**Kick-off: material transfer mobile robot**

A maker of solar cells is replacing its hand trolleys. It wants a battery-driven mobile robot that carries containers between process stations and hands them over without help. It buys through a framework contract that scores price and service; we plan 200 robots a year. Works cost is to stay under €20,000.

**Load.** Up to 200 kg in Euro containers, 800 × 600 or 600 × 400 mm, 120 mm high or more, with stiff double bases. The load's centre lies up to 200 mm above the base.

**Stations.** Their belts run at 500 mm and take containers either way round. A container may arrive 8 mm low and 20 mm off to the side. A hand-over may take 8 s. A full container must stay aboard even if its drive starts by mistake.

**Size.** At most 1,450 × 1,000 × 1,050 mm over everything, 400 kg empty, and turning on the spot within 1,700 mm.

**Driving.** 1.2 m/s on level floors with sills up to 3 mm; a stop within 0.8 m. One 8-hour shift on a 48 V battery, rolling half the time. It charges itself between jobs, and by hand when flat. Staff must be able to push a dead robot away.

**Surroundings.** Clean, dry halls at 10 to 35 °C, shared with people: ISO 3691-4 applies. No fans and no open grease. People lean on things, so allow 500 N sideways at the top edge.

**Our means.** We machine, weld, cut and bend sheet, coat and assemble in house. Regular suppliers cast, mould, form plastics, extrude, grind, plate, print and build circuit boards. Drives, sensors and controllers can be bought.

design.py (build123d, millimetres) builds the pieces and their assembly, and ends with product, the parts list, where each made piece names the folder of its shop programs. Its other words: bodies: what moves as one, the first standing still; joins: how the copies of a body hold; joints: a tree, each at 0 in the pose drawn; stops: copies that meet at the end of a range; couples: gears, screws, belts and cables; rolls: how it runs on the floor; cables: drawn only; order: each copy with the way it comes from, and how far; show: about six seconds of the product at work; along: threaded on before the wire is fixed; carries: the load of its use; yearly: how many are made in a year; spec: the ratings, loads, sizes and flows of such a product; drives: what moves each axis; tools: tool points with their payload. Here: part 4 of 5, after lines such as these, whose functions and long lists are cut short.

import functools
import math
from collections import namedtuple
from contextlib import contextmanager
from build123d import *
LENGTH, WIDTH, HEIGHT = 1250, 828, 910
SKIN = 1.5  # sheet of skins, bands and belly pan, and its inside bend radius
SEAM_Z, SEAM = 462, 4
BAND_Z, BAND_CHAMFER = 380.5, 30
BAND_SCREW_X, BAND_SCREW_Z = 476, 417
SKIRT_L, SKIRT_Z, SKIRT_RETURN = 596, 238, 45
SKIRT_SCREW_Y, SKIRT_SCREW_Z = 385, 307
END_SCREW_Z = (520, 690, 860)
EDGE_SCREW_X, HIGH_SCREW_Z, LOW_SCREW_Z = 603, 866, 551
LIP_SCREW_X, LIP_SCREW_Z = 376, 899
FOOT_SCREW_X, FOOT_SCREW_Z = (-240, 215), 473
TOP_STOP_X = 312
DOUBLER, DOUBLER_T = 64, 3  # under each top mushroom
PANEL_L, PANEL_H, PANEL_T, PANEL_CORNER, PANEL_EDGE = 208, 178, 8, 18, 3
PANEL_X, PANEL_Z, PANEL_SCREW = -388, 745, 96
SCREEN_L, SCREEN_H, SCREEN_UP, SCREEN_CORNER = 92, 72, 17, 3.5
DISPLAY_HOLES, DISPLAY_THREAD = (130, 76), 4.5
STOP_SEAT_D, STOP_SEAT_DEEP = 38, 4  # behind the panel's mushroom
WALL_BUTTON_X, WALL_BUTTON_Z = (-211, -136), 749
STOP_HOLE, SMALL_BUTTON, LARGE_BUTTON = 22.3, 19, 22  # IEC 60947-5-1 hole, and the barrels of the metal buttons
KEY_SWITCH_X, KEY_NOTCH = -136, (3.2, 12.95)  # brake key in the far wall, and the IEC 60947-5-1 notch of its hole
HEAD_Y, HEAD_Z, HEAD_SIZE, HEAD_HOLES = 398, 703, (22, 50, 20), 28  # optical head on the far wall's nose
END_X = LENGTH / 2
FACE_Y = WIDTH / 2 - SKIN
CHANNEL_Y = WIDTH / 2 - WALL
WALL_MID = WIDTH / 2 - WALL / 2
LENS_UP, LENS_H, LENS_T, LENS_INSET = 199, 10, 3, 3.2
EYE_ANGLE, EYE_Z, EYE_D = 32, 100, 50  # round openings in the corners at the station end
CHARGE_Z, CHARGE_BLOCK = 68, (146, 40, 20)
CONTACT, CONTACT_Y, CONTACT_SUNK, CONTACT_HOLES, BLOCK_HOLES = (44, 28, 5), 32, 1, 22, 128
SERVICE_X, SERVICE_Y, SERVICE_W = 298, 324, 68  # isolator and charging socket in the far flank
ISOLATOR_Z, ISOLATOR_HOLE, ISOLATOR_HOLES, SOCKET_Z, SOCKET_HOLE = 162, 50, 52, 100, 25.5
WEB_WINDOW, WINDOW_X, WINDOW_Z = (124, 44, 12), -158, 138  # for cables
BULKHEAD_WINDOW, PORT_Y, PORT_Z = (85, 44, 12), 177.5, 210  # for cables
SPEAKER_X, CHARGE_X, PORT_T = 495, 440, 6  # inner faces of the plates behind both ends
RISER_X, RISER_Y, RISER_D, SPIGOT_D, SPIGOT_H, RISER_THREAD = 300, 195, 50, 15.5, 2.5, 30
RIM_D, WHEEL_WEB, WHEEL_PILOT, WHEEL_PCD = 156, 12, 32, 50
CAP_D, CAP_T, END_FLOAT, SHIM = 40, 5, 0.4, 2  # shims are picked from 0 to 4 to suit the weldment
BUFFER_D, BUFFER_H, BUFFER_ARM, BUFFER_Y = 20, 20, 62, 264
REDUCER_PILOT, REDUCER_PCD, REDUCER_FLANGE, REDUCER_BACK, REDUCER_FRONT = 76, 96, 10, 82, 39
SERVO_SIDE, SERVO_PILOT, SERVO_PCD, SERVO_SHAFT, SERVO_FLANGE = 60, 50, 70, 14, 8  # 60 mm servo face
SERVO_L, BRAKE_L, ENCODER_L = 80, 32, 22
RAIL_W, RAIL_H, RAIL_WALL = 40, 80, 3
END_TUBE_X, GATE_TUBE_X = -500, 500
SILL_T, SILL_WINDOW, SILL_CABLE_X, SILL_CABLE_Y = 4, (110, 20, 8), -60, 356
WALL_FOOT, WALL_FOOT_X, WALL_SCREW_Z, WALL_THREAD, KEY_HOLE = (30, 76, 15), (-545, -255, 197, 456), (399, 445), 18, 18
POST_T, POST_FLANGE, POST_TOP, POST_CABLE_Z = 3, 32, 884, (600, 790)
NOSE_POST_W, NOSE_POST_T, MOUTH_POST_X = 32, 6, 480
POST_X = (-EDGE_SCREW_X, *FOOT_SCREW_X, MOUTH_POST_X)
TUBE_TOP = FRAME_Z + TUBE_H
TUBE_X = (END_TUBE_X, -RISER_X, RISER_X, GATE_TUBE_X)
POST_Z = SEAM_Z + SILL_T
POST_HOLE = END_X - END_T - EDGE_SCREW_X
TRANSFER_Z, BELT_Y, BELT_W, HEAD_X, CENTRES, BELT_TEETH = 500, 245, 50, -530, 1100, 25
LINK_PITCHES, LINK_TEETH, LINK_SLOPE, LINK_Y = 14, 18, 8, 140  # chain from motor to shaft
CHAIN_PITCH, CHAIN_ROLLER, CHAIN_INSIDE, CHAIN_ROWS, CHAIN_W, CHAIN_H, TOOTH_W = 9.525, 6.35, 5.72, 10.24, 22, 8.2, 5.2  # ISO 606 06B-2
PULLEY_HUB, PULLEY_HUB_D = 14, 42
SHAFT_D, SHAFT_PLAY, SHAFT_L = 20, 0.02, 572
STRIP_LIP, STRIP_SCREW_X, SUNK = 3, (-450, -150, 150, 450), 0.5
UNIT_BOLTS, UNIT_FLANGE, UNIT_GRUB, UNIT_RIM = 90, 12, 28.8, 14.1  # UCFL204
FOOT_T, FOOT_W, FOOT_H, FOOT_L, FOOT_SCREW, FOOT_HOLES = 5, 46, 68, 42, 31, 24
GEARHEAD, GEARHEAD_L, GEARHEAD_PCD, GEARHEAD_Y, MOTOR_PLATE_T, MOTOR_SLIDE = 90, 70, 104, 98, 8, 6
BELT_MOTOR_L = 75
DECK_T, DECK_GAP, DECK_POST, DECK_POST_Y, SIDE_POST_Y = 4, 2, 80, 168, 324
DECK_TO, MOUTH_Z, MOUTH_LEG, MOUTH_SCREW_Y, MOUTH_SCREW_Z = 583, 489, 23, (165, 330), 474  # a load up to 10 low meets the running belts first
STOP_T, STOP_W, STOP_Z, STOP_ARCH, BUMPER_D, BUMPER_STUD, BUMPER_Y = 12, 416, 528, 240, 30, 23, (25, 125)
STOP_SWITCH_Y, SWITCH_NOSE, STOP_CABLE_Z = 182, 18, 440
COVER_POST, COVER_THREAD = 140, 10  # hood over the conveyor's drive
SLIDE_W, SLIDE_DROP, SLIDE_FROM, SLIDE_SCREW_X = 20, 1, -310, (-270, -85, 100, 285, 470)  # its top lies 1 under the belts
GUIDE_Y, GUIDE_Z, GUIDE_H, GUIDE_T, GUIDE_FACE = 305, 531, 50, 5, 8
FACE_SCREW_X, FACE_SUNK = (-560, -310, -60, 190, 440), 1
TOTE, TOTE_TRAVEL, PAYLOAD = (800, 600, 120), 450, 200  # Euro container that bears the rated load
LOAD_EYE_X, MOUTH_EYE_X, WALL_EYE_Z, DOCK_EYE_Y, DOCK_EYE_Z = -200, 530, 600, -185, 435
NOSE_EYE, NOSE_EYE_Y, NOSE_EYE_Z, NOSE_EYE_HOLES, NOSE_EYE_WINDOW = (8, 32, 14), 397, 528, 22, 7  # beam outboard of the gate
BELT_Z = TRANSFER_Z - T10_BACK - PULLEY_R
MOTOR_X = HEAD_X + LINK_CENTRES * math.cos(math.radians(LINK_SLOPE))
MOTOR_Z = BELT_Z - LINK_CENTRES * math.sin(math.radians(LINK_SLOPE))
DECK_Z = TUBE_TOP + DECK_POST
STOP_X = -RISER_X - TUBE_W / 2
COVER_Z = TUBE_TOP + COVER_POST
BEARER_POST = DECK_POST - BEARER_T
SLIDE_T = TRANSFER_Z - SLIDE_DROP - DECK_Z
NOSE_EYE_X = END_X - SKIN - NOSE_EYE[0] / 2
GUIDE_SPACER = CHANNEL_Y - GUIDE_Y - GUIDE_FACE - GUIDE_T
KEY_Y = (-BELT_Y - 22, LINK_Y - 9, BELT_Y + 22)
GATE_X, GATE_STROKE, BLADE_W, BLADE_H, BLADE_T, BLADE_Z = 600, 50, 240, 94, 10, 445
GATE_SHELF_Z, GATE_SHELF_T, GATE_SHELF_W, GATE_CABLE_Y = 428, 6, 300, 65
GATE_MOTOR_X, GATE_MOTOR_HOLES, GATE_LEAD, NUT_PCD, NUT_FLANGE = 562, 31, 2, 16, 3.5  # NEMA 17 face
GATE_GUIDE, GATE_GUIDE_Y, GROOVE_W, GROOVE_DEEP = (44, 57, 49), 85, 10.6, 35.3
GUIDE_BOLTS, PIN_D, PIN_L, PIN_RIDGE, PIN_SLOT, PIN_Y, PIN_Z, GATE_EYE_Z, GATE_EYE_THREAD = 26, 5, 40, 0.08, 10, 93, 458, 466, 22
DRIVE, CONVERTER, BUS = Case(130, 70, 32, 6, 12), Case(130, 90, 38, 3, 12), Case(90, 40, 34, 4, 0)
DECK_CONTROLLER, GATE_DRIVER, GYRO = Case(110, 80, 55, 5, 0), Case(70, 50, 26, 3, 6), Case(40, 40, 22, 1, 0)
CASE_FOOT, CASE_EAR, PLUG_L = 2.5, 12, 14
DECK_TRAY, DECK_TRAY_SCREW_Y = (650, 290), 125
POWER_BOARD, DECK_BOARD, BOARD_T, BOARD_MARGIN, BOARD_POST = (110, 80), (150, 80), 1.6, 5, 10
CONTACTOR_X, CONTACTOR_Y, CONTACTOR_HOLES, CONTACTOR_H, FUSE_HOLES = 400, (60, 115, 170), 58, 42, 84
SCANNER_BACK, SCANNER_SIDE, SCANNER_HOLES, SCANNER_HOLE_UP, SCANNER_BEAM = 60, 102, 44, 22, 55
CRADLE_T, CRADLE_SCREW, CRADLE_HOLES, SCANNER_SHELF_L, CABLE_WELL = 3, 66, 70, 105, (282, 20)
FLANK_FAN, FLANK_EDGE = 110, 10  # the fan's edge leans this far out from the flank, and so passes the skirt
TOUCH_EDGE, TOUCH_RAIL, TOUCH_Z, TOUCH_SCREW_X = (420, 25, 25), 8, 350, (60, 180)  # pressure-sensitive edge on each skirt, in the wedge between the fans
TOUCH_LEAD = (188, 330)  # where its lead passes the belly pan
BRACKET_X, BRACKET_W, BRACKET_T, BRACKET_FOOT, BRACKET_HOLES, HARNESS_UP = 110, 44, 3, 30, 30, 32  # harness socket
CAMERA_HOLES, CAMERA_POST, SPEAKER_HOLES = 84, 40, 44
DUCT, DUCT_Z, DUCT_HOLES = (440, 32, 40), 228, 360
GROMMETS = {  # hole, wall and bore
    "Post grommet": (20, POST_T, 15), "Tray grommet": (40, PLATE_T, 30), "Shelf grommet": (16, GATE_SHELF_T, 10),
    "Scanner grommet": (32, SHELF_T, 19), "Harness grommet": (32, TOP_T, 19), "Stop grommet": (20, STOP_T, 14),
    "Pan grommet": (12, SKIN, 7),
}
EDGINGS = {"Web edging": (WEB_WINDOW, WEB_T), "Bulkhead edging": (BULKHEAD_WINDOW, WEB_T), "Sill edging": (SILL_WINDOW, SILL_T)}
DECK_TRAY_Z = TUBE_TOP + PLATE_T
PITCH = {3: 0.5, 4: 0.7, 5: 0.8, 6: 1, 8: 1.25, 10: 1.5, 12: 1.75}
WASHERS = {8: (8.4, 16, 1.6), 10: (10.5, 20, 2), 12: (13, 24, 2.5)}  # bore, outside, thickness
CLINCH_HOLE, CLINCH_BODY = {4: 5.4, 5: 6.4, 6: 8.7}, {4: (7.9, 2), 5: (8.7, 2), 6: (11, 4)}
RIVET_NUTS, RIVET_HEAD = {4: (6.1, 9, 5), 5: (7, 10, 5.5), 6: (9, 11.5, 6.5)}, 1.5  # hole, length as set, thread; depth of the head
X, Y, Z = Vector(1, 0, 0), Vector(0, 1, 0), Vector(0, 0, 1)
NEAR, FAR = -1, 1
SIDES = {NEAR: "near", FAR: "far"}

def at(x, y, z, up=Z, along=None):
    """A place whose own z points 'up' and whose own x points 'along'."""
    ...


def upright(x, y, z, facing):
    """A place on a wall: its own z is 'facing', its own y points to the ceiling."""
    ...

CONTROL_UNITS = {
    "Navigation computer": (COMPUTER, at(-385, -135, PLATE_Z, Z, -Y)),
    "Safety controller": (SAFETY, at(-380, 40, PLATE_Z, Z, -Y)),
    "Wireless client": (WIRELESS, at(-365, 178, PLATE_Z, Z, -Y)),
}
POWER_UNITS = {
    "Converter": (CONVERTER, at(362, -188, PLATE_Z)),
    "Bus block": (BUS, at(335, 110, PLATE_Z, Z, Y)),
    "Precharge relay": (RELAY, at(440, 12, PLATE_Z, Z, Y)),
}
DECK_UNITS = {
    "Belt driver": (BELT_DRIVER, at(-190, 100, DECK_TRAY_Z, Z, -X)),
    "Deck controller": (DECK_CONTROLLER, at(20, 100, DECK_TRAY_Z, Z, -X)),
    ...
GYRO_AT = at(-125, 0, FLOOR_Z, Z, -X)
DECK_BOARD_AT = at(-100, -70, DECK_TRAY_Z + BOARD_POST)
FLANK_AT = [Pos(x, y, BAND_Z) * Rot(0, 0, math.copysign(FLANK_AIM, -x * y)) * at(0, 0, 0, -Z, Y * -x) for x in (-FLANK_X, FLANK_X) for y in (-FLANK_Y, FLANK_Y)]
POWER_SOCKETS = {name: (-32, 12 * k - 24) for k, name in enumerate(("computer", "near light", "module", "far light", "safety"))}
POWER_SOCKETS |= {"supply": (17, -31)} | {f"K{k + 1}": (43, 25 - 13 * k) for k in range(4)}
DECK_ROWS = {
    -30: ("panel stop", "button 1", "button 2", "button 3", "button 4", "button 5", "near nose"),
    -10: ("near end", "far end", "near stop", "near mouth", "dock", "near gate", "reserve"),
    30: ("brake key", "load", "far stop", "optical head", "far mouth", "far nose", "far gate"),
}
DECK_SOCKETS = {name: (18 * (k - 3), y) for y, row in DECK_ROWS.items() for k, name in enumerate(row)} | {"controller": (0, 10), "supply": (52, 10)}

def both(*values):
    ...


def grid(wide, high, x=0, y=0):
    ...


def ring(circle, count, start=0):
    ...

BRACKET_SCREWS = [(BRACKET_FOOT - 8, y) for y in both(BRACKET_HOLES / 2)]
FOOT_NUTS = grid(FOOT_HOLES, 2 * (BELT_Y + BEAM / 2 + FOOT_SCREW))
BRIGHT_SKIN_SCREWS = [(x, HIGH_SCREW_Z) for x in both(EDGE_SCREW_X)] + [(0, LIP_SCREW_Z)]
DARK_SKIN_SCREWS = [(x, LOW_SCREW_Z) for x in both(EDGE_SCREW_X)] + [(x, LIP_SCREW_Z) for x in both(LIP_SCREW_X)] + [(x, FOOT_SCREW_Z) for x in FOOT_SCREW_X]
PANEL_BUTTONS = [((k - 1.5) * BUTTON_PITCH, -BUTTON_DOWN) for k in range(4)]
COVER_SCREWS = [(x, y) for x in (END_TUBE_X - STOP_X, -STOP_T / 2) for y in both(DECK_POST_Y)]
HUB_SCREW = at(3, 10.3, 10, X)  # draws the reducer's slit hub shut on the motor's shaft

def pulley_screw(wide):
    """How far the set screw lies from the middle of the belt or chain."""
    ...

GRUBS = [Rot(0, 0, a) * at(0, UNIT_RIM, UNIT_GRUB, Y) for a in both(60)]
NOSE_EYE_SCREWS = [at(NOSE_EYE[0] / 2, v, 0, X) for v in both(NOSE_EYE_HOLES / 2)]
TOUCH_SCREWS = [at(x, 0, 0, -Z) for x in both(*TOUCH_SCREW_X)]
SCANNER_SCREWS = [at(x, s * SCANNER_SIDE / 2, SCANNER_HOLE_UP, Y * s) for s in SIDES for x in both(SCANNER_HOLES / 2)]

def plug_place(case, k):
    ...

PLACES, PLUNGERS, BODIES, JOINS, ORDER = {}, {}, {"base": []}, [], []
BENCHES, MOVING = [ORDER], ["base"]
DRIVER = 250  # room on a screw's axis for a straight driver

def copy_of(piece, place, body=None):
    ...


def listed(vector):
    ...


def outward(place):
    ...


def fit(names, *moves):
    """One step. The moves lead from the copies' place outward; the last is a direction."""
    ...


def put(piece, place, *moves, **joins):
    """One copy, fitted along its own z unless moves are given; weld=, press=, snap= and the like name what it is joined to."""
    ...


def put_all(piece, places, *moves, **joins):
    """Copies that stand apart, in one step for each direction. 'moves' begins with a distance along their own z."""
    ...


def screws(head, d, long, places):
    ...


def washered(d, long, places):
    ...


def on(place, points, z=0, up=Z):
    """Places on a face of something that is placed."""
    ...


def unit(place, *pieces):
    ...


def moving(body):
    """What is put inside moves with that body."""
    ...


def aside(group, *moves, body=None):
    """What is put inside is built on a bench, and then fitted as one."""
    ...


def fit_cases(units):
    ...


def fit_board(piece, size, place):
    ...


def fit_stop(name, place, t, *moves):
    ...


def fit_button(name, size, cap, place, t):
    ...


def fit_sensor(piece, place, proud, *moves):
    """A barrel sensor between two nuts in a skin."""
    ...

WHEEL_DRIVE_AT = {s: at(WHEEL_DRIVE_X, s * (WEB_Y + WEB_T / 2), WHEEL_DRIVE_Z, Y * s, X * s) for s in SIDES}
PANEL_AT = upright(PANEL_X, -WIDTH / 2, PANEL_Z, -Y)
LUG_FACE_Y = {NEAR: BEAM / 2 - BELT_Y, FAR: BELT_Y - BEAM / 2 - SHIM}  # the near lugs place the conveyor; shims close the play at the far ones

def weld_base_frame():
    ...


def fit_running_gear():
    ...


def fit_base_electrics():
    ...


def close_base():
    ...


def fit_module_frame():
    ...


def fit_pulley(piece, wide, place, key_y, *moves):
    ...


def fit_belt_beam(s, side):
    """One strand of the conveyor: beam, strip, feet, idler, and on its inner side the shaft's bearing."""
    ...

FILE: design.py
def fit_conveyor():
    gearhead = upright(MOTOR_X, GEARHEAD_Y, MOTOR_Z, Y)
    cans = [copy_of(piece, gearhead * Pos(0, 0, -z)) for piece, z in (("Belt gearhead", 0), ("Belt motor", GEARHEAD_L), ("Belt brake", GEARHEAD_L + BELT_MOTOR_L))]
    fit([*cans, copy_of("Belt gearhead shaft", at(MOTOR_X, GEARHEAD_Y, MOTOR_Z, Y, Z), "belt motor")], -Y * 60, Z)
    put_all("Hex screw M8x20", on(gearhead, ring(GEARHEAD_PCD, 4, 45), MOTOR_PLATE_T), DRIVER, Z)  # a socket reaches them now, a spanner with the chain on
    with moving("belt motor"):
        fit_pulley("Drive sprocket", CHAIN_W, upright(MOTOR_X, LINK_Y, MOTOR_Z, Y), KEY_Y[1], Y * 50, Z)
    with aside("conveyor", -Y * SHIM / 2, Z, body="conveyor"):
        put("Drive shaft", at(HEAD_X, 0, BELT_Z, Y, Z))
        fit_pulley("Drive sprocket", CHAIN_W, upright(HEAD_X, LINK_Y, BELT_Z, Y), KEY_Y[1])
        for s, side in SIDES.items():
            with aside(f"{side} strand", Y * s, body="base"):
                fit_belt_beam(s, side)
            tip = (SHAFT_D - SHAFT_PLAY) / 2 - UNIT_RIM
            screws("Set", 6, 6, [PLACES["Flange bearing ring"][-1] * grub * Pos(0, 0, tip + 6) for grub in GRUBS])
            fit_pulley("Head pulley", BELT_W, upright(HEAD_X, s * BELT_Y, BELT_Z, -Y * s), KEY_Y[1 + s], Y * s)
        BENCHES[-1].append({"put": [copy_of("Conveyor belt", upright(HEAD_X, y, BELT_Z, -Y), "base") for y in both(BELT_Y)], "in_place": "wound"})
    screws("Cap", 6, 16, [p for x in both(RISER_X) for p in on(at(x, 0, TUBE_TOP), FOOT_NUTS, FOOT_T)])
    fit([copy_of("Lug shim", upright(x, LUG_FACE_Y[FAR], BELT_Z, Y)) for x in both(RISER_X)], Z)
    put_all("Cap screw M8x16", [at(x, y - s * FOOT_T, BELT_Z, -Y * s) for s, y in LUG_FACE_Y.items() for x in both(RISER_X)], DRIVER, Z)
    # The chain is laid on open and closed with its connecting link
    ORDER.append({"put": [copy_of("Drive chain", upright(HEAD_X, LINK_Y, BELT_Z, -Y) * Rot(0, 0, -LINK_SLOPE))], "in_place": "opened"})


def fit_deck():
    bracket, socket = at(BRACKET_X, 0, DECK_TRAY_Z), at(BRACKET_X, 0, DECK_TRAY_Z + HARNESS_UP, X)
    with aside("deck tray", Z):
        put("Tray grommet", at(0, 0, DECK_TRAY_Z), snap=[put("Deck tray", at(0, 0, TUBE_TOP))])
        put("Socket bracket", bracket)
        screws("Cap", 4, 8, on(bracket, BRACKET_SCREWS, BRACKET_T))
        put("Harness socket", socket, -X)
        put("Socket nut", socket * Pos(0, 0, BRACKET_T))
        fit_cases(DECK_UNITS)
        fit_board("Deck board", DECK_BOARD, DECK_BOARD_AT)
    screws("Cap", 6, 20, [at(*p, DECK_TRAY_Z) for p in grid(2 * RISER_X, 2 * DECK_TRAY_SCREW_Y)])
    put("Harness plug", socket, -X * 20, Z)
    put_all("Standoff M6x65", [at(x, 0, TUBE_TOP) for x in TUBE_X[1:]])
    put("Middle bearer", at(0, 0, DECK_Z))
    screws("Sunk", 6, 25, [at(x, 0, DECK_Z - SUNK) for x in TUBE_X[1:]])
    put("Slide rail", at(0, 0, DECK_Z))
    screws("Sunk", 5, 12, [at(x, 0, DECK_Z + SLIDE_T - FACE_SUNK) for x in SLIDE_SCREW_X])
    posts = [(x, y) for x in TUBE_X[1:] for y in both(DECK_POST_Y)] + [(x, y) for x in TUBE_X for y in both(SIDE_POST_Y)]
    put_all("Standoff M4x80", [at(*p, TUBE_TOP) for p in posts])
    put("Deck", at(0, 0, DECK_Z))
    for s, side in SIDES.items():
        put(f"{side.title()} side deck", at(0, s * SIDE_POST_Y, DECK_Z))
    screws("Sunk", 4, 10, [at(*p, DECK_Z + DECK_T) for p in posts])
    put("Mouth plate", at(END_X, 0, MOUTH_Z))
    screws("Black button", 4, 8, [at(END_X + SKIN, y, MOUTH_SCREW_Z, X) for y in both(*MOUTH_SCREW_Y)])
    for y in both(*BUMPER_Y):
        fit(unit(at(STOP_X, y, STOP_Z, X), "Bumper stud", "Bumper rubber"), X * 30, Z)
        put("Lock nut M8", at(STOP_X - STOP_T, y, STOP_Z, -X))
    for s in SIDES:
        put("End switch", at(STOP_X - STOP_T, s * STOP_SWITCH_Y, STOP_Z, X), -X)
        put("Sensor nut", at(STOP_X, s * STOP_SWITCH_Y, STOP_Z, X), X * 30, Z)
    cover = at(STOP_X, 0, COVER_Z)
    put_all("Standoff M4x140", [at(END_TUBE_X, y, TUBE_TOP) for y in both(DECK_POST_Y)])
    put("Stop cover", cover)
    screws("Black button", 4, 8, on(cover, COVER_SCREWS, SKIN))


def fit_post(s, x, sill):
    """With the clinch nuts that its place needs."""
    out, inner, outer = Y * s, s * (CHANNEL_Y + SKIN + POST_T), s * (FACE_Y - POST_T)
    with aside(f"{SIDES[s]} post {POST_X.index(x) + 1}", Z):
        post = put("Wall post", at(x - POST_HOLE, s * WALL_MID, POST_Z), weld=[sill])
        put("Clinch nut M5", at(x, inner, GUIDE_Z, out), out * 10, X, press=[post])
        if x in FOOT_SCREW_X:
            put("Clinch nut M4", at(x, outer, FOOT_SCREW_Z, -out), -out * 10, X, press=[post])
        if x == POST_X[0]:
            put("Clinch nut M4", at(x, outer, LOW_SCREW_Z, -out), -out * 10, X, press=[post])
            put("Clinch nut M5", at(x, outer, HIGH_SCREW_Z, -out), -out * 10, X, press=[post])
            put_all("Clinch nut M5", [at(x - POST_HOLE + POST_T, s * WALL_MID, z, X) for z in END_SCREW_Z], press=[post])
    return post


def fit_wall(s, side):
    out, lip = Y * s, s * (FACE_Y - SKIN)
    with aside(f"{side} wall", -out, Z):
        sill = put("Wall sill", at(0, s * WALL_MID, SEAM_Z + SILL_T / 2, Z * s), Z)
        for x in WALL_FOOT_X:
            put("Wall foot", at(x, s * (FACE_Y - RAIL_W), SEAM_Z, Z, out), -Z, weld=[sill])
        posts = [fit_post(s, x, sill) for x in POST_X]
        posts.append(put("Nose post", at(EDGE_SCREW_X, s * (FACE_Y - NOSE_POST_T / 2), POST_Z), weld=[sill]))
        with aside(f"{side} inner skin", Z):
            skin = put(f"{side.title()} inner skin", at(0, s * CHANNEL_Y, HEIGHT), weld=[sill, *posts])
            put("Stop doubler", at(-s * TOP_STOP_X, s * WALL_MID, HEIGHT - SKIN, -Z), weld=[skin])
            put_all("Clinch nut M5", [at(0, lip, LIP_SCREW_Z, -out)], 20, -Z, press=[skin])
            head = [at(END_X - SKIN, HEAD_Y, HEAD_Z + v, -X) for v in both(HEAD_HOLES / 2) if s == FAR]
            put_all("Clinch nut M4", [at(x, lip, LIP_SCREW_Z, -out) for x in both(LIP_SCREW_X)] + head, 20, -Z, press=[skin])
        put("Sill edging", at(SILL_CABLE_X, s * SILL_CABLE_Y, POST_Z), Z * 12, out, snap=[sill])
        for x, post in zip(POST_X[1:], posts[1:]):
            put_all("Post grommet", [at(x - POST_HOLE, s * WALL_MID, z, -X) for z in POST_CABLE_Z], 10, out, snap=[post])
        guide = at(0, s * (GUIDE_Y + GUIDE_FACE), GUIDE_Z, Z * s)
        with aside(f"{side} guide", -out):
            put("Guide rail", guide)
            screws("Sunk", 5, 35, [at(x, s * (GUIDE_Y + GUIDE_FACE + SUNK), GUIDE_Z, -out) for x in POST_X])
            put_all("Guide spacer", [at(x, s * (CHANNEL_Y - GUIDE_SPACER), GUIDE_Z, out) for x in POST_X])
        put("Guide face", guide, -out * 20, Z)
        screws("Sunk", 5, 12, [at(x, s * (GUIDE_Y + FACE_SUNK), GUIDE_Z, -out) for x in FACE_SCREW_X])
        fit_stop(f"{side} stop", at(-s * TOP_STOP_X, s * WALL_MID, HEIGHT), SKIN + DOUBLER_T, -Z * 30, out)
        fit_sensor("Beam sender" if s == NEAR else "Beam receiver", at(MOUTH_EYE_X, s * CHANNEL_Y, WALL_EYE_Z, -out), 8)
        put("Nose sender" if s == NEAR else "Nose receiver", upright(NOSE_EYE_X, s * NOSE_EYE_Y, NOSE_EYE_Z, -out), -X * 50, out)
        screws("Black button", 4, 8, [at(END_X, s * NOSE_EYE_Y, NOSE_EYE_Z + v, X) for v in both(NOSE_EYE_HOLES / 2)])
        if s == FAR:
            fit_sensor("Load sensor", at(LOAD_EYE_X, CHANNEL_Y, WALL_EYE_Z, -out), 8)
            head = upright(END_X, HEAD_Y, HEAD_Z, X)
            put("Optical head", head)
            screws("Black button", 4, 25, on(head, [(0, v) for v in both(HEAD_HOLES / 2)], HEAD_SIZE[2]))
    washered(8, 20, [at(x, s * (FACE_Y - RAIL_W + RAIL_WALL), z, out) for x in WALL_FOOT_X for z in WALL_SCREW_Z])


def fit_skins():
    put("End panel", at(-END_X, 0, HEIGHT), -X)
    screws("Button", 5, 10, [at(-END_X, y, z, -X) for y in both(WALL_MID) for z in END_SCREW_Z])
    skins = {s: upright(0, s * (FACE_Y + SKIN / 2), SEAM_Z, -Y) for s in SIDES}
    with aside("far outer skin", Y):
        put("Far outer skin", skins[FAR], Y)
        key = upright(KEY_SWITCH_X, WIDTH / 2, WALL_BUTTON_Z, Y)
        fit([copy_of("Key switch head", key), copy_of("Key switch lock", key, "brake key")], Y)
        put("Key switch nut", key * Pos(0, 0, -SKIN), -Y)
        put("Key switch contacts", key, -Y)
    fixings = [(u, 0) for u in both(PANEL_SCREW)]
    with aside("near outer skin", -Y):
        put_all("Clinch nut M5", on(PANEL_AT, fixings, -SKIN, -Z), press=[put("Near outer skin", skins[NEAR])])
        for k, x in enumerate(WALL_BUTTON_X, 4):
            fit_button(f"button {k}", "Large", "Large button cap", upright(x, -WIDTH / 2, WALL_BUTTON_Z, -Y), SKIN)
    for s in SIDES:
        out, face = Y * s, s * WIDTH / 2
        with aside(f"{SIDES[s]} skirt", out):
            put("Skirt band", at(0, face, BAND_Z, Z, -X * s), out)
            edge = upright(0, face, TOUCH_Z, out)
            fit(unit(edge, "Edge rail", "Edge rubber"), out)
            screws("Black button", 4, 8, [edge * p * Pos(0, 0, SKIN) for p in TOUCH_SCREWS])
        screws("Button", 5, 10, [at(x, face, z, out) for x, z in BRIGHT_SKIN_SCREWS])
        screws("Button", 5, 12, [at(x, face, BAND_SCREW_Z, out) for x in both(BAND_SCREW_X)])
        screws("Button", 5, 10, [at(e * SKIRT_L / 2, s * SKIRT_SCREW_Y, SKIRT_SCREW_Z, X * e) for e in SIDES])
        screws("Black button", 4, 8, [at(x, face, z, out) for x, z in DARK_SKIN_SCREWS])
    with aside("control panel", -Y):
        put("Control panel", PANEL_AT)
        display = PANEL_AT * Pos(0, SCREEN_UP, 0)
        fit(unit(display, "Display", "Screen"), Y)
        screws("Cap", 3, 6, on(display, grid(*DISPLAY_HOLES), -CASE_FOOT, -Z))
        stop, *buttons = on(PANEL_AT, PANEL_BUTTONS, PANEL_T)
        for k, place in enumerate(buttons, 1):
            fit_button(f"button {k}", "Small", "Lit button cap" if k == 2 else "Small button cap", place, PANEL_T)
        fit_stop("panel stop", stop, PANEL_T - STOP_SEAT_DEEP)
    screws("Button", 5, 12, on(PANEL_AT, fixings, PANEL_T))


TOTE_X = STOP_X + BUFFER_H + TOTE[0] / 2

weld_base_frame()
fit_base_electrics()
fit_running_gear()
close_base()
fit_module_frame()
fit_conveyor()
fit_deck()
fit_wall(NEAR, "near")
fit_wall(FAR, "far")
fit_skins()
fit([copy_of("Tote", at(TOTE_X, 0, TRANSFER_Z), "tote")], Z)


# ================================================================ cables
CABLES = []
RED, BLUE, ORANGE, SIGNAL, YELLOW = "red rubber", "blue rubber", "orange rubber", "black rubber", "yellow rubber"
BEND = 4  # bend radius in diameters, where there is room; never under 3
LANE_Y, LANE_Z = (58, 64, 70, 76, 82), (220, 229, 238)  # places side by side in the ducts
UNDER_BEAM_Z, UNDER_BEARER_Z = 398, 468  # where cables pass the belt beams and the middle bearer
OVER_BATTERY_Z, WELL_X, WELL_Y = 222, *CABLE_WELL
CASES = CONTROL_UNITS | POWER_UNITS | DECK_UNITS | {"Gyroscope": (GYRO, GYRO_AT)} | {s: (DRIVE, WHEEL_DRIVE_AT[s]) for s in SIDES}


def to(x=None, y=None, z=None):
    """A corner of a cable; what is left out stays as it was."""
    return x, y, z


def point(piece, k, *local):
    return (PLACES[piece][k] * Pos(*local)).position


def plug(name, k):
    case, place = CASES[name]
    return (place * plug_place(case, k) * Pos(0, 0, PLUG_L)).position


def drive_plug(s, k):
    """From +x: supply, motor, brake, encoder, control, brake release."""
    return plug(s, k if s == NEAR else DRIVE.plugs - 1 - k)


def up_harness(y, up):
    """Through top plate, belly pan and deck tray, into the back of the harness plug."""
    end = point("Harness plug", 0, y, up, -72)
    return to(-up, y), to(z=end.Z), end


def power_socket(name):
    return point("Power board", 0, *POWER_SOCKETS[name], BOARD_T)


def deck_socket(name):
    return point("Deck board", 0, *DECK_SOCKETS[name], BOARD_T)


def cable(d, finish, start, *corners, body="base"):
    """Straight runs and round bends; the last bend and the end move with 'body'."""
    points = [Vector(start)]
    for corner in corners:
        points.append(Vector(*[old if new is None else new for old, new in zip(points[-1], corner)]))
    runs = [b - a for a, b in zip(points, points[1:])]
    ways = [run.normalized() for run in runs]
    turns = [0, *(math.tan(math.radians(a.get_angle(b)) / 2) for a, b in zip(ways, ways[1:])), 0]
    room = [(run.length - 0.5) / max(a + b, 0.01) for run, a, b in zip(runs, turns, turns[1:])]
    through = [(points[0], ways[0])]
    for k in range(1, len(runs)):
        reach = max(turns[k] * min(BEND * d, room[k - 1], room[k]), 0.2)
        through += [(points[k] - ways[k - 1] * reach, ways[k - 1]), (points[k] + ways[k] * reach, ways[k])]
    through.append((points[-1], ways[-1]))
    carriers = ["base"] * (len(through) - 2) + [body] * 2
    CABLES.append({"d": d, "finish": finish, "through": [[b, listed(p), listed(way)] for b, (p, way) in zip(carriers, through)]})

def wire_supply():
    def stud(k, u, v):
        return point("Contactor", k, u, v, CONTACTOR_H + 5)

    def contact(s):
        return Vector(CHARGE_X - 5, s * (CONTACT_Y + CONTACT_HOLES / 2), CHARGE_Z)

    def bus(u, v):
        return point("Bus block", 0, u, v, BUS.height + 10)

    def isolator(u, v):
        return point("Isolator", 0, u, v, -31)

    def battery(u):
        return point("Battery plug", 0, u, 0, 32), to(45), to(z=OVER_BATTERY_Z)

    fuse_in, supply = point("Main fuse", 0, -24, 0, 29), power_socket("supply")
    cable(6, RED, *battery(15), to(225, 204), to(280), fuse_in)
    cable(6, BLUE, *battery(-15), to(300), bus(32, 4))
    cable(6, RED, point("Main fuse", 0, 20, 4, 29), to(y=isolator(0, 0).Y), to(z=ISOLATOR_Z), isolator(-16, 0))
    cable(6, RED, isolator(12, 4), to(z=238), to(335, 190), stud(2, -15, 0))
    cable(6, RED, stud(2, -11, -4), (372, 140, 246), to(y=90), stud(0, -11, 4))
    cable(6, RED, stud(0, 11, 4), stud(1, 11, -4))
    cable(6, RED, stud(1, -15, 0), bus(8, -4))
    cable(6, RED, stud(2, 15, 0), to(440), to(y=WELL_Y + 5, z=250), to(WELL_X + 3), to(z=CHARGE_Z), to(380, contact(1).Y), contact(1))
    cable(6, BLUE, contact(-1), to(380), to(WELL_X - 5, WELL_Y), to(z=242), to(322, 125), bus(28, 0))
    cable(6, RED, point("Charge socket", 0, -5.5, 0, -16), to(y=289), to(310, z=135), isolator(-12, -4))  # on the battery's stud
    cable(6, BLUE, point("Charge socket", 0, 5.5, 0, -16), to(y=278), (325, 272, 150), to(z=249), to(335, 170), bus(36, 0))
    cable(3, RED, stud(0, -11, -4), to(395, plug("Precharge relay", 2).Y), to(z=plug("Precharge relay", 2).Z), plug("Precharge relay", 2))
    cable(3, RED, plug("Precharge relay", 1), to(398), point("Precharge resistor", 0, 24.5, 0, 7))
    cable(3, RED, point("Precharge resistor", 0, -24.5, 0, 7), to(315), to(y=14, z=224), to(411), stud(0, 11, -4))
    cable(4, RED, stud(0, -15, 0), to(368), to(y=-20), point("Control fuse", 0, -24, 0, 29))
    cable(4, RED, point("Control fuse", 0, 24, 0, 29), to(y=-107), plug("Converter", 2) + Y * 8, plug("Converter", 2))
    cable(4, BLUE, plug("Bus block", 0), to(286), (291, 45, 214), to(y=-105), plug("Converter", 0) + Y * 24, plug("Converter", 0))
    cable(5, SIGNAL, plug("Converter", 1), to(y=-112), to(z=238), to(supply.X, supply.Y), supply)
    for k, y in enumerate(CONTACTOR_Y):
        socket = power_socket(f"K{k + 1}")
        cable(4, SIGNAL, socket, to(z=209 + 5 * k), to(361), to(y=y - 14), (CONTACTOR_X - 22, y, 217))
    relay = plug("Precharge relay", 0)
    cable(4, SIGNAL, power_socket("K4"), to(z=225), to(395, -38), to(y=relay.Y, z=relay.Z + 4), relay)
    near, far = drive_plug(NEAR, 0), drive_plug(FAR, 0)
    cable(7, ORANGE, plug("Bus block", 1), to(274), to(y=65, z=206), to(y=-110), to(y=-160, z=216), to(50), to(y=near.Y, z=WINDOW_Z + 2), to(near.X), near)
    cable(7, ORANGE, plug("Bus block", 3), to(290), (262, 152, 216), to(50), to(y=far.Y, z=WINDOW_Z + 2), to(far.X), far)
    cable(6, ORANGE, plug("Bus block", 2), to(281), (281, 85, 215), (266, 30, 216), to(240, 20), to(60, 0), *up_harness(0, -4))
    cable(5, SIGNAL, power_socket("module"), to(z=LANE_Z[2]), to(240), to(60, -6), *up_harness(-6, 0))


def wire_wheels():
    """Each lead comes out through the motor's own window, and hangs in a loop under its plug."""
    for k, (s, side) in enumerate(SIDES.items()):
        leads = (("Wheel stator", SERVO_L, 6, ORANGE, 42, 205), ("Wheel brake", BRAKE_L, 4, SIGNAL, 14, 165), ("Wheel encoder", ENCODER_L, 5, SIGNAL, 24, 165))
        for n, (piece, long, d, finish, reach, loop) in enumerate(leads, 1):
            socket, gland = drive_plug(s, n), point(piece, k, SERVO_SIDE / 2 + PLUG_L, 0, -long / 2)
            cable(d, finish, socket, to(z=WINDOW_Z + 5), to(y=s * loop), to(gland.X - reach, z=110 - 14 * (n == 1)), gland - X * reach, gland, body=f"{side} rocker")
        release, end = drive_plug(s, 5), point("Harness plug", 0, 2 * s, 5, -72)
        cable(3, SIGNAL, end, to(-5), to(z=205), to(release.X, 30 * s), to(z=WINDOW_Z + 10), to(y=release.Y), release)


def from_computer(k):
    """From one of the computer's last five plugs into its lane in the near duct."""
    return plug("Navigation computer", k), to(6 * k - 316), to(y=-LANE_Y[k - 3], z=LANE_Z[0])


def from_safety(k, level=0):
    """From one of the safety controller's plugs 2 to 6 into its lane in the far duct."""
    return plug("Safety controller", k), to(-304), (-262, LANE_Y[6 - k], LANE_Z[level])


def wire_controls():
    cable(5, SIGNAL, *from_computer(3), to(-40), (-40, 0, 200), (0, 0, 175), point("Floor camera", 0, 0, 0, 42 + PLUG_L))
    cable(4, SIGNAL, *from_computer(4), to(-230), to(z=plug("Gyroscope", 0).Z), to(GYRO_AT.position.X), plug("Gyroscope", 0))
    cable(5, SIGNAL, *from_computer(5), to(*list(power_socket("computer"))[:2]), power_socket("computer"))
    near_eye, far_eye = (point("Corner sensor", k, 0, EYE_D / 2 + 10, 9) for k in range(2))
    cable(4, SIGNAL, *from_computer(7), to(284), to(y=-243, z=228), (390, -243, 205), to(z=160), to(near_eye.X - 12, near_eye.Y + 4), near_eye)
    cable(4, SIGNAL, *from_computer(6), to(222), to(266, z=226), to(y=215, z=231), to(290, 243, 215), (390, 243, 205), to(z=160), to(far_eye.X - 12, far_eye.Y - 4), far_eye)
    speaker = point("Speaker", 0, 0, 0, -30)
    cable(3, SIGNAL, plug("Navigation computer", 2), to(-305), (-WELL_X - 4, -110, 200), to(y=WELL_Y - 4), to(z=speaker.Z), to(-400, 0), speaker)
    cable(4, SIGNAL, plug("Navigation computer", 1), to(-298), (-298, -50, 192), (-298, 151, 198), plug("Wireless client", 2))
    cable(4, SIGNAL, plug("Navigation computer", 0), to(-303), to(y=plug("Safety controller", 8).Y), plug("Safety controller", 8))
    rear, front = (point("Scanner", k, -SCANNER_SIDE / 2 - PLUG_L, 0, 24) for k in range(2))
    cable(5, YELLOW, plug("Safety controller", 7), to(-300), to(2 - WELL_X, WELL_Y), to(z=rear.Z), to(-350, 0), rear)
    cable(5, YELLOW, *from_safety(2, 1), to(WELL_X + 16), to(WELL_X + 12, WELL_Y - 8), (WELL_X + 2, WELL_Y - 4, 170), to(z=front.Z - 12), (325, 0, front.Z), front)
    cable(5, YELLOW, *from_safety(3, 1), to(228), to(272, 30), to(y=power_socket("safety").Y), to(power_socket("safety").X), power_socket("safety"))
    for k, s, x in ((4, FAR, -160), (5, NEAR, -200)):
        drive = drive_plug(s, 4)
        cable(5, SIGNAL, *from_safety(k), to(x), to(y=30 * s), to(z=WINDOW_Z - 4), to(y=drive.Y + 12 * s), to(drive.X, drive.Y), drive)
    cable(5, YELLOW, *from_safety(6), to(0), *up_harness(6, 0))
    cable(4, SIGNAL, point("Battery plug", 0, 0, 0, 32), to(20), to(-100, z=PORT_Z), to(-276), to(y=plug("Safety controller", 1).Y), plug("Safety controller", 1))
    plugged = plug("Safety controller", 0)
    cable(4, YELLOW, point("Charge socket", 0, 0, -8, -16), to(y=292), to(266), to(z=233), to(200, 225), to(20), (-100, 206, PORT_Z), to(-286), to(y=plugged.Y), plugged)
    for k, (s, side) in enumerate(SIDES.items()):
        mast, tape = point("Antenna", k, 0, 0, -11), point("LED tape", 1 - k, 0, LENS_T + 1.5, 0)
        cable(3, SIGNAL, plug("Wireless client", 1 - k), to(6 * k - 290), to(y=LANE_Y[3 + k], z=LANE_Z[2]), to(292 - 6 * k), to(y=40 + 80 * k, z=251),
              (330, s * 175, 251), (380, s * 250, 230), (390, s * 285, 190), (400, s * 285, 160), mast - Z * 17, mast)
        cable(3, SIGNAL, power_socket(f"{side} light"), to(z=LANE_Z[2]), to(275, s * LANE_Y[0]), to(-288 - 12 * s), to(y=s * 265), (-380, s * 269, tape.Z), tape)


def wire_deck():
    def harness(y, up, x):
        """Out of the back of the socket, as far as x."""
        return point("Harness socket", 0, y, up, 16), to(x)

    def over(name, z):
        """Down into a socket of the deck board."""
        socket = deck_socket(name)
        return (socket.X, socket.Y, z), socket

    def link(a, b, y):
        cable(4, SIGNAL, a, to(y=y), to(b.X, z=b.Z), b)

    belt, gate, controller = plug("Belt driver", 0), plug("Gate driver", 1), plug("Deck controller", 1)
    cable(6, ORANGE, *harness(0, 7, 165), to(y=40, z=482), to(-60), belt - Y * 28 + X * 50, belt - Y * 28, belt)
    cable(4, ORANGE, *harness(0, 0, gate.X), to(y=gate.Y - 15, z=gate.Z), gate)
    cable(4, SIGNAL, *harness(7, 0, 142), to(y=32, z=462), to(controller.X, z=controller.Z + 2), controller)
    cable(6, YELLOW, *harness(-7, 2, 148), to(y=-45, z=462), to(-20, deck_socket("supply").Y), *over("supply", 462))
    cable(4, YELLOW, *harness(-2, -7, 142), to(y=-112, z=plug("Flank monitor", 5).Z), to(plug("Flank monitor", 5).X), plug("Flank monitor", 5))
    cable(4, SIGNAL, plug("Brake battery", 0), to(y=-48), to(25, z=450), to(-20, deck_socket("reserve").Y), *over("reserve", 450))
    link(plug("Deck controller", 4), plug("Belt driver", 1), 12)
    link(plug("Deck controller", 0), plug("Gate driver", 2), 28)
    cable(7, SIGNAL, plug("Deck controller", 3), to(y=24), (-30, -10, 455), to(y=-52), *over("controller", 455))
    for k, d, finish, end in ((4, 6, ORANGE, point("Belt motor", 0, -54, 0, -49)), (3, 4, SIGNAL, point("Belt motor", 0, -54, 0, -65)), (2, 4, SIGNAL, point("Belt brake", 0, -38, 0, -20))):
        cable(d, finish, plug("Belt driver", k), to(y=end.Y, z=end.Z), end)
    motor = point("Gate motor", 0, 0, 28, -25)
    cable(5, ORANGE, plug("Gate driver", 0), to(y=35), (450, GATE_CABLE_Y, 450), to(motor.X), to(z=motor.Z), motor)
    cable(4, SIGNAL, point("Dock sensor", 0, 0, 0, -40), to(300), (130, -70, 476), to(-55), *over("dock", 476))
    for k, (s, side) in enumerate(SIDES.items()):
        cable(4, SIGNAL, point("Gate sensor", k, 0, 0, -40), to(y=s * 182), to(270), to(185, deck_socket(f"{side} gate").Y, 469), *over(f"{side} gate", 469))
        loop = plug("Flank monitor", 4) + X * 3 * s  # both edges share a plug; their leads pass under the deck tray
        cable(4, YELLOW, point("Edge rail", k, 0, 0, -6), to(y=s * TOUCH_LEAD[1]), to(TOUCH_LEAD[0]), to(z=UNDER_BEAM_Z), to(loop.X, -152), to(z=loop.Z), loop)
        cable(4, SIGNAL, point("End switch", k, 0, -10, -11), to(z=495), to(-375, z=475), to(z=STOP_CABLE_Z + 3), to(-275),
              to(y=deck_socket(f"{side} end").Y + 20 * k, z=463 + 3 * s), *over(f"{side} end", 463 + 3 * s))
    for k in range(len(FLANK_AT)):
        sensor, socket = point("Flank sensor", k, 0, 0, -6), plug("Flank monitor", (3, 0, 2, 1)[k])
        s = math.copysign(1, sensor.Y)
        through_stop = [to(-420), (-375, s * STOP_SWITCH_Y, STOP_CABLE_Z - 3), to(-280), (-230, s * 192, 420)] * (sensor.X < 0)
        across = [to(278 + 3 * k), to(y=-118 - 3 * k, z=427)] * (s > 0)
        cable(4, YELLOW, sensor, to(z=UNDER_BEAM_Z + 3), to(y=s * 230), to(y=s * 192, z=420), *through_stop, *across, to(socket.X), socket - Y * 6, socket)


def into_wall(s, lane, start, z):
    """From the deck board, under the beam and up through the sill's slot."""
    x = SILL_CABLE_X + 10 * (lane - 4.5)
    return start, to(z=z), to(x if z > POST_Z else None, s * 140), (x, s * 205, UNDER_BEAM_Z), to(y=s * SILL_CABLE_Y), to(z=POST_Z + 30)


def wire_walls():
    low, high = POST_CABLE_Z
    for k, name in enumerate(DECK_ROWS[-30][:-1]):
        place, _ = PLUNGERS[name]
        end = (place * (Pos(0, -14.7, -40) if k == 0 else Pos(0, -1.4, -35))).position
        bundle = [to(y=2.5 * (-1) ** k - WALL_MID, z=low - 2.5 + 5 * (k // 2)), to(FOOT_SCREW_X[0] - 45), to(end.X, end.Y)] if k < 4 else [to(z=560 + 20 * k), to(end.X, end.Y)]
        cable(4, SIGNAL if k else YELLOW, *into_wall(NEAR, k, deck_socket(name), 455), *bundle, end)
    display = point("Display", 0, 70, 0, -16)
    cable(5, SIGNAL, plug("Deck controller", 2), to(y=36), (28, 10, 428), to(y=-25), to(SILL_CABLE_X + 45, -65), to(y=-150), *into_wall(NEAR, 9, None, 0)[3:], to(z=high - 80), to(-150, -WALL_MID, high), to(-272), display + X * 14, display)
    for k, (s, side) in enumerate(SIDES.items()):
        stop, eye = point("Stop contacts", k, 0, 0, -47), point(("Beam sender", "Beam receiver")[k], 0, 0, 0, -40)
        nose, level = point(("Nose sender", "Nose receiver")[k], 0, 0, NOSE_EYE[1] / 2 + 6, 0), (478, UNDER_BEARER_Z)[k]
        cable(6, YELLOW, *into_wall(s, (6, 2)[k], deck_socket(f"{side} stop"), level), to(y=stop.Y, z=high), to(stop.X), stop)
        cable(4, SIGNAL, *into_wall(s, (7, 4)[k], deck_socket(f"{side} mouth"), level), to(y=s * WALL_MID, z=low + 2.5), to(MOUTH_POST_X), eye + Y * s * 22, eye)
        cable(4, SIGNAL, *into_wall(s, (8, 5)[k], deck_socket(f"{side} nose"), UNDER_BEARER_Z), to(y=s * WALL_MID, z=low - 2.5), to(MOUTH_POST_X), (540, nose.Y, nose.Z + 20), to(nose.X), nose)
    load, head, key = point("Load sensor", 0, 0, 0, -40), point("Optical head", 0, 0, 0, -6), point("Key switch contacts", 0, 0, -20, -37)
    cable(4, SIGNAL, *into_wall(FAR, 1, deck_socket("load"), UNDER_BEARER_Z), to(y=load.Y + 22, z=low), to(load.X), load)
    cable(6, YELLOW, *into_wall(FAR, 0, deck_socket("brake key"), UNDER_BEARER_Z), to(z=low + 20), key - Z * 40, key)
    cable(5, SIGNAL, *into_wall(FAR, 3, deck_socket("optical head"), UNDER_BEARER_Z), to(y=WALL_MID, z=high), to(MOUTH_POST_X + 10), head - X * 60, head)


wire_supply()
wire_wheels()
wire_controls()
wire_deck()
wire_walls()


# ================================================================ what each piece is
TEAL, GREY, BLACK = "#2088a3 paint", "#c9cbcc paint", "#1b1c1e paint"
STEEL, SHEET, STAINLESS, ALUMINIUM = "mild steel S235", "steel DC01", "stainless steel 304", "aluminium 6061-T6"
BASE_FRAME = ("Floor plate", "Spine web", "Bulkhead", "Nose web", "Tail web", "Pivot cheek", "Keeper cheek", "Cross beam", "Castor shelf", "Control shelf", "Shelf gusset",
              "Plate runner", "Scanner shelf", "Speaker plate", "Charge plate", "Service plate", "Cover lug", "Sensor lug", "Battery tray")
ROCKER = ("Rocker arm", "Rocker boss", "Castor pad", "Pad gusset")
MODULE_FRAME = ("Side rail", "Near side rail", "Cross tube", "Riser tube", "Beam lug", "Motor plate", "Skirt stay", "End stop", "Gate rib")
WALL_FRAME = ("Wall sill", "Wall foot", "Wall post", "Nose post", "Stop doubler")
MADE = [
    (STEEL, BLACK, (*BASE_FRAME, *ROCKER, *MODULE_FRAME, "Top plate", "Scanner cradle")),
    (STEEL, TEAL, WALL_FRAME),
    (STEEL, "zinc steel", ("Hatch bracket", "Keeper plate", "Pivot cap", "Beam foot", "Head plate", "Gate shelf", "Gate arm", "Socket bracket", "Middle bearer")),
    (STEEL, "blackened steel", ("Riser",)),
    ("steel C45", "steel", ("Pivot shaft", "Drive shaft", "Idler axle")),
    (SHEET, TEAL, ("Near inner skin", "Far inner skin", "Near outer skin", "Far outer skin", "Skirt band", "End panel", "Belly pan", "Stop cover")),
    (SHEET, GREY, ("Side hatch", "Service hatch")),
    (STAINLESS, "stainless steel", ("Guide rail", "Gate blade", "Mouth plate")),
    (ALUMINIUM, "aluminium", ("Control plate", "Power plate", "Deck tray", "Deck", "Near side deck", "Far side deck", "Tail plate", "Idler", "Gate guide")),
    (ALUMINIUM, "#111214 paint", ("Control panel",)),
    ("aluminium 6063-T6", "aluminium", ("Belt beam",)),
    ("ABS", "#c9cbcc plastic", ("Light shell", "Station shell")),
    ("acrylic", "#a8ffa0 plastic", ("Light lens",)),
    ("HDPE", "#1f7a45 plastic", ("Wear strip",)),
    ("HDPE", "white plastic", ("Guide face", "Slide rail")),
    ("acetal (POM)", "black plastic", ("Charge block",)),
    ("rubber NR", "black rubber", ("Gate pad",)),
    ("copper", "copper", ("Charge contact",)),
    ("FR4", "green plastic", ("Power board", "Deck board")),
]
PIECES = {name: {"folder": name.lower().replace(" ", "_"), "material": material, "finish": finish} for material, finish, names in MADE for name in names}


def thread(d, long, places, male=False, pitch=None):
    """Threads that begin at the places and run down their own z."""
    return [{"male": male, "d": d, "pitch": pitch or PITCH[d], "from": listed(p.position), "to": listed(p.position - outward(p) * long)} for p in places]


def buy(what, *parts):
    """A bought unit. Each part: its name, material, finish, grams and, if it has any, its threads."""
    for name, material, finish, grams, *threads in parts:
        PIECES[name] = {"bought": what, "material": material, "finish": finish, "grams": grams} | ({"threads": threads[0]} if threads else {})


HERE = at(0, 0, 0)
METAL, ZINC, BRIGHT, BRASS = ("steel", "steel"), ("steel", "zinc steel"), ("stainless steel", "stainless steel"), ("brass", "chrome")
LIGHT, DARK, PLASTIC, RUBBER = ("aluminium", "aluminium"), ("aluminium", "black paint"), ("PA6", "black plastic"), ("rubber NBR", "black rubber")
buy("planetary reducer 20:1, two stages, flange output, 80 N m",
    ("Reducer housing", *METAL, 1900, thread(5, 12, on(HERE, ring(SERVO_PCD, 4, 45), -REDUCER_BACK, -Z))),
    ("Reducer output", *METAL, 1050, thread(8, 12, on(HERE, ring(WHEEL_PCD, 6), REDUCER_FRONT))),
    ("Reducer input", *METAL, 90, thread(4, 8, [HUB_SCREW * Pos(0, 0, -3.5)])), ("Output bearing", *METAL, 155), ("Output seal", *RUBBER, 20))
buy("servo motor 48 V 400 W, 1.27 N m, 3000 rpm, with 2 N m spring brake and 17-bit encoder, flying leads with plugs",
    ("Wheel stator", *DARK, 850), ("Wheel rotor", *METAL, 450), ("Wheel brake", *DARK, 400), ("Wheel encoder", *PLASTIC, 90))
buy("drive wheel 180 x 50, polyurethane on steel, 500 kg", ("Wheel hub", *METAL, 2550), ("Wheel tyre", "polyurethane", "#d9b520 plastic", 380))
buy("heavy-duty swivel plate castor 100 x 40, polyurethane on aluminium, 350 kg", ("Castor plate", *ZINC, 420), ("Castor fork", *ZINC, 470), ("Castor wheel", "polyurethane", "dark grey plastic", 400))
buy("flanged composite bush 25 x 28 x 16.5, flange 35", ("Pivot bush", *METAL, 20))
buy("shim rings DIN 988 25 x 35, 2 mm as picked", ("Pivot shim", *METAL, 7))
buy("slotted alignment shim 35 x 35, 2 mm as picked", ("Lug shim", *BRIGHT, 16))
buy("rubber buffer 20 x 20, one stud M6 x 8", ("Buffer stud", *ZINC, 7, thread(6, 8, [HERE], True)), ("Buffer rubber", *RUBBER, 7))
buy("rubber buffer 30 x 20, one stud M8 x 23, 210 N/mm", ("Bumper stud", *ZINC, 20, thread(8, BUMPER_STUD, [HERE], True)), ("Bumper rubber", *RUBBER, 15))
buy("brushless gear motor 48 V 200 W, gearbox 60:1, 28 N m, with Hall sensors and brake",
    ("Belt gearhead", *LIGHT, 1600, thread(8, 18, on(HERE, ring(GEARHEAD_PCD, 4, 45)))),
    ("Belt gearhead shaft", *METAL, 200), ("Belt motor", *DARK, 1700), ("Belt brake", *DARK, 600))
buy("timing belt 50 T10 / 2450, polyurethane with steel cords", ("Conveyor belt", "TPU", "white plastic", 560))
buy(f"roller chain ISO 606 06B-2, lube-free, {2 * LINK_PITCHES + LINK_TEETH} links with connecting link", ("Drive chain", *METAL, 340))
for piece, what, wide, *make in (("Head pulley", f"timing pulley T10, {BELT_TEETH} teeth, {BELT_W} wide, no flanges", BELT_W, *LIGHT, 630), ("Drive sprocket", f"sprocket 06B-2, {LINK_TEETH} teeth", CHAIN_W, *METAL, 340)):
    buy(f"{what}, bore 20 H7 with keyway", (piece, *make, thread(6, 8, [at(0, PULLEY_HUB_D / 2, -pulley_screw(wide), Y)])))
buy("parallel key DIN 6885 A 6 x 6 x 32", ("Key", *METAL, 9))
buy("flange bearing unit UCFL204", ("Flange bearing housing", "cast iron", "dark grey paint", 388), ("Flange bearing ring", *METAL, 72, thread(6, 4, GRUBS)))
buy("external circlip DIN 471 15 x 1", ("Circlip", "spring steel", "blackened steel", 0.7))
buy("T-slot nut for profile, slot 8, M8", ("Slot nut", *ZINC, 12.6, thread(8, 7.6, [at(0, 0, 1.2)])))
buy("aluminium spacer 12 x 5.3 x 20", ("Guide spacer", *LIGHT, 5))
buy("grooved pin ISO 8740 5 x 40, stainless", ("Stop pin", *BRIGHT, 5.5))
buy("brushless lead screw actuator 48 V 30 W, Tr8 x 2, 100 N",
    ("Gate motor", *DARK, 280, thread(3, 5, on(HERE, grid(GATE_MOTOR_HOLES, GATE_MOTOR_HOLES)))), ("Gate screw", *BRIGHT, 35),
    ("Gate nut", "brass", "brass", 11, thread(3, NUT_FLANGE, on(HERE, ring(NUT_PCD, 4), NUT_FLANGE))))
buy("Euro container 800 x 600 x 120 with welded double base, for conveyors, 200 kg", ("Tote", "PP", "#8b9095 plastic", 4800))
buy("low emergency stop button 22 mm, 38 mm head, twist release, 3 NC, 24 V 3 A",
    ("Stop body", "zinc", "chrome", 14, thread(22, 13, [HERE], True, 1.5)), ("Stop head", "PA6", "#d42a3c plastic", 14),
    ("Stop nut", *PLASTIC, 4, thread(22, 6, [HERE], False, 1.5)), ("Stop contacts", *PLASTIC, 39))
buy("panel key switch 22 mm, 2 positions, maintained, 1 NO + 2 NC, 24 V 3 A",
    ("Key switch head", *PLASTIC, 12, thread(22, 16 - SKIN, [at(0, 0, -SKIN)], True, 1.5)), ("Key switch lock", "zinc", "chrome", 16),
    ("Key switch nut", *PLASTIC, 3, thread(22, 6, [HERE], False, 1.5)), ("Key switch contacts", *PLASTIC, 42))
for size, barrel in (("Small", SMALL_BUTTON), ("Large", LARGE_BUTTON)):
    buy(f"stainless push button M{barrel} x 1, momentary, with lamp, 24 V 2 A",
        (f"{size} button body", *BRIGHT, barrel, thread(barrel, 16, [HERE], True, 1)), (f"{size} button cap", *BRIGHT, 3),
        (f"{size} button nut", *BRASS, 4, thread(barrel, 3, [at(0, 0, 3)], False, 1)))
PIECES["Lit button cap"] = PIECES["Small button cap"] | {"material": "PC", "finish": "#7dffc0 plastic", "grams": 1}
buy("touch display 4.5 inch, 24 V 5 W, RS-485", ("Display", *PLASTIC, 240), ("Screen", "glass", "#a9c8f5 plastic", 60))
for piece, what in (("Gate sensor", "inductive sensor"), ("Dock sensor", "diffuse photoelectric sensor, 100 mm"), ("Load sensor", "diffuse photoelectric sensor, 400 mm"),
                    ("Beam sender", "through-beam sensor, sender"), ("Beam receiver", "through-beam sensor, receiver")):
    buy(f"{what}, M12, 24 V 0.5 W, PNP", (piece, *BRASS, 25, thread(12, 32, [HERE], True, 1)))
for end in ("sender", "receiver"):
    buy(f"flat through-beam sensor, {end}, 24 V 0.5 W, PNP", (f"Nose {end}", "zinc", "black paint", 12, thread(4, NOSE_EYE[0], NOSE_EYE_SCREWS)))
buy("panel nut M12 x 1", ("Sensor nut", *BRASS, 4, thread(12, 4, [at(0, 0, 4)], False, 1)))
buy("photoelectric sensor with background suppression, 50 mm, M12 nose, 24 V 0.5 W, PNP", ("End switch", *PLASTIC, 25, thread(12, SWITCH_NOSE, [at(0, 0, SWITCH_NOSE)], True, 1)))
buy(f"ultrasonic safety sensor, flat housing, fan {FLANK_FAN} degrees wide, 2 m", ("Flank sensor", *PLASTIC, 20))
buy("safety controller for four ultrasonic sensors and a loop of pressure-sensitive edges, 24 V 4 W, two OSSD outputs for each", ("Flank monitor", "PC", "#e5c21c plastic", 220))
buy("pressure-sensitive edge 420 x 25, 25 high, gives 10 mm after it switches, for wiring in series",
    ("Edge rail", *LIGHT, 220, thread(4, TOUCH_RAIL, TOUCH_SCREWS)), ("Edge rubber", *RUBBER, 180))
buy("optical data transmission sensor, serial, two-wire RS-485, 24 V 2 W", ("Optical head", *PLASTIC, 40))
buy("ultrasonic sensor 24 V 1 W, 2 m", ("Corner sensor", *PLASTIC, 60))
buy("stub antenna 2.4 and 5 GHz, M6 stud", ("Antenna", *PLASTIC, 15, thread(6, 11, [HERE], True)))
buy("LED tape 24 V 2 W, 6 wide, self-adhesive", ("LED tape", "silicone", "white plastic", 5))
buy("safety laser scanner 275 degrees, 24 V 4 W", ("Scanner", *DARK, 520, thread(5, 9, SCANNER_SCREWS)), ("Scanner hood", "PC", "black plastic", 150))
buy("code-reading camera with ring light, 24 V 4 W", ("Floor camera", *DARK, 200))
buy("speaker 50 mm, 8 ohm 5 W", ("Speaker", "steel", "black paint", 100))
buy("LiFePO4 battery pack 48 V 40 Ah, 80 A, with BMS protection, thermistor and CAN", ("Battery", "steel", "#23303c paint", 21000), ("Battery plug", "PC", "#3a5fa8 plastic", 60))
buy("battery isolator switch 60 V 100 A", ("Isolator", *PLASTIC, 170), ("Isolator knob", "PA6", "#d42a3c plastic", 20))
buy("charging socket 60 V 60 A, two poles, keyed, touch-proof, M25, with 2 NC that the plug opens", ("Charge socket", *PLASTIC, 45, thread(25, 16, [HERE], True, 1.5)))
buy("buffer battery 24 V 1 Ah, NiMH, with charger and fuse", ("Brake battery", *PLASTIC, 480))
buy("fuse 58 V 60 A in its holder", ("Main fuse", *PLASTIC, 90))
buy("fuse 58 V 10 A in its holder", ("Control fuse", *PLASTIC, 90))
buy("wirewound resistor 47 ohm in aluminium case HS25", ("Precharge resistor", *LIGHT, 14))
buy("DC contactor 100 A with mirror contact, coil 24 V 3 W", ("Contactor", *PLASTIC, 190))
buy("relay 60 V 6 A with force-guided contacts, coil 24 V 1 W", ("Precharge relay", *PLASTIC, 60))
buy("fused distribution block 58 V 100 A, four ways", ("Bus block", *PLASTIC, 220))
buy("DC-DC converter 48 V to 24 V, 240 W", ("Converter", *LIGHT, 620))
buy("fanless navigation computer 24 V 35 W", ("Navigation computer", *LIGHT, 1200))
buy("safety and motion controller 24 V 8 W", ("Safety controller", "PC", "#e5c21c plastic", 520))
buy("wireless client, 24 V 5 W over Ethernet", ("Wireless client", *DARK, 210))
buy("gyroscope sensor module 24 V 1 W", ("Gyroscope", *DARK, 60))
buy("servo driver 48 V, 15 A, 35 A peak, CANopen, STO, 24 V logic supply, brake output with release input", ("Wheel drive", *DARK, 420))
buy("brushless motor driver 48 V, 8 A, 16 A peak, brake output", ("Belt driver", *DARK, 380))
buy("brushless motor driver 48 V, 2 A", ("Gate driver", *DARK, 110))
buy("conveyor controller 24 V 4 W, 16 inputs, 8 outputs, two RS-485 ports, CANopen", ("Deck controller", "PC", "#8b9095 plastic", 330))
buy("circular connector M23, 4 x 28 A + 12 x 8 A, keyed", ("Harness socket", *BRASS, 60, thread(25, 16, [at(0, 0, 16)], True, 1.5)), ("Harness plug", *BRASS, 120))
buy("lock nut M25 x 1.5", ("Socket nut", *BRASS, 10, thread(25, 4, [at(0, 0, 4)], False, 1.5)))
buy("slotted cable duct 32 x 40, with two brass inserts M4", ("Cable duct", "PVC", "#8b9095 plastic", 110, thread(4, 6, on(HERE, [(x, 0) for x in both(DUCT_HOLES / 2)], 0, -Z))))
for piece, (hole, wall, bore) in GROMMETS.items():
    buy(f"push-in rubber grommet, {hole} mm hole, {wall} mm wall, bore {bore}", (piece, *RUBBER, round(hole * wall / 30)))
for piece, (_, wall) in EDGINGS.items():
    buy(f"push-in rubber grommet edging for {wall} mm wall, cut to length", (piece, *RUBBER, 12))
for d, (_, long, threaded) in RIVET_NUTS.items():
    buy(f"blind rivet nut M{d}, countersunk, knurled, sheet 1.5-4, steel", (f"Rivet nut M{d}", *ZINC, d - 3, thread(d, threaded, [at(0, 0, threaded - long)])))
STANDOFFS = {"Standoff M3x10": (3, 5.5, BOARD_POST, 6), "Standoff M6x40": (6, 10, CAMERA_POST, 8), "Standoff M4x80": (4, 8, DECK_POST, 10),
             "Standoff M4x140": (4, 8, COVER_POST, 10), "Standoff M6x65": (6, 10, BEARER_POST, 12)}
for piece, (d, flats, long, stud) in STANDOFFS.items():
    buy(f"hexagon standoff M{d} x {long}, male-female", (piece, *ZINC, round(flats**2 * long / 150), thread(d, stud, [HERE], True) + thread(d, 2 * d, [at(0, 0, long)])))
for piece in ("Conveyor belt", "Circlip", *GROMMETS, *EDGINGS):
    PIECES[piece]["flexible"] = True
PIECES["Tote"]["prop"] = True
PIECES["Gate guide"]["threads"] = thread(12, GATE_EYE_THREAD, [at(0, GATE_GUIDE[1], GATE_EYE_Z - GATE_SHELF_Z, Y)], pitch=1)
STANDARDS = {"Cap": "ISO4762", "Button": "ISO7380", "Black button": "ISO7380", "Sunk": "ISO10642", "Brass sunk": "ISO10642", "Hex": "ISO4017", "Set": "ISO4026"}
for piece in PLACES:  # the steel screws come with a locking patch to DIN 267-28, which their names leave out
    head, is_screw, size = piece.partition(" screw M")
    if is_screw:
        PIECES[piece] = {"bought": f"{STANDARDS[head]} M{size}", "finish": "blackened steel" if head in ("Black button", "Cap", "Set") else "stainless steel"}
for kind, standard, sizes in (("Lock nut", "ISO7040", (6, 8)), ("Brass nut", "ISO4032", (5,)), ("Washer", "ISO7089", WASHERS), ("Clinch nut", "CLINCH", CLINCH_HOLE)):
    PIECES |= {f"{kind} M{d}": {"bought": f"{standard} M{d}"} for d in sizes}
for piece in ("Brass nut M5", "Brass sunk screw M5x35"):
    PIECES[piece] |= {"material": "brass", "finish": "brass"}
PIECES |= {f"Idler bearing {race}": {"bought": "BEARING 6202"} for race in ("outer", "inner")}


# ================================================================ axes
def hinge(name, carrier, x, y, z, axis=Y, **words):
    return {"name": name, "type": "hinge", "on": carrier, "moves": name, "at": listed((x, y, z)), "axis": listed(axis), **words}


JOINTS = [
    hinge("isolator", "base", SERVICE_X, SERVICE_Y, ISOLATOR_Z, range=[0, 90], holds_by=["Isolator-1", "Isolator knob-1"]),
    hinge("brake key", "base", KEY_SWITCH_X, WIDTH / 2, WALL_BUTTON_Z, range=[-90, 0], holds_by=["Key switch head-1", "Key switch lock-1"]),
    hinge("belt motor", "base", MOTOR_X, GEARHEAD_Y, MOTOR_Z),
    hinge("conveyor", "base", HEAD_X, 0, BELT_Z),
    hinge("gate screw", "base", GATE_MOTOR_X, 0, GATE_SHELF_Z, Z),
    {"name": "gate", "type": "slide", "on": "base", "moves": "gate", "at": [GATE_X, 0, BLADE_Z], "axis": [0, 0, 1], "range": [-GATE_STROKE, 0]},
    {"name": "tote", "type": "slide", "on": "base", "moves": "tote", "at": [TOTE_X, 0, TRANSFER_Z], "axis": [1, 0, 0], "range": [0, LENGTH],
     "after": {"gate": -GATE_STROKE}, "loose": True},
]
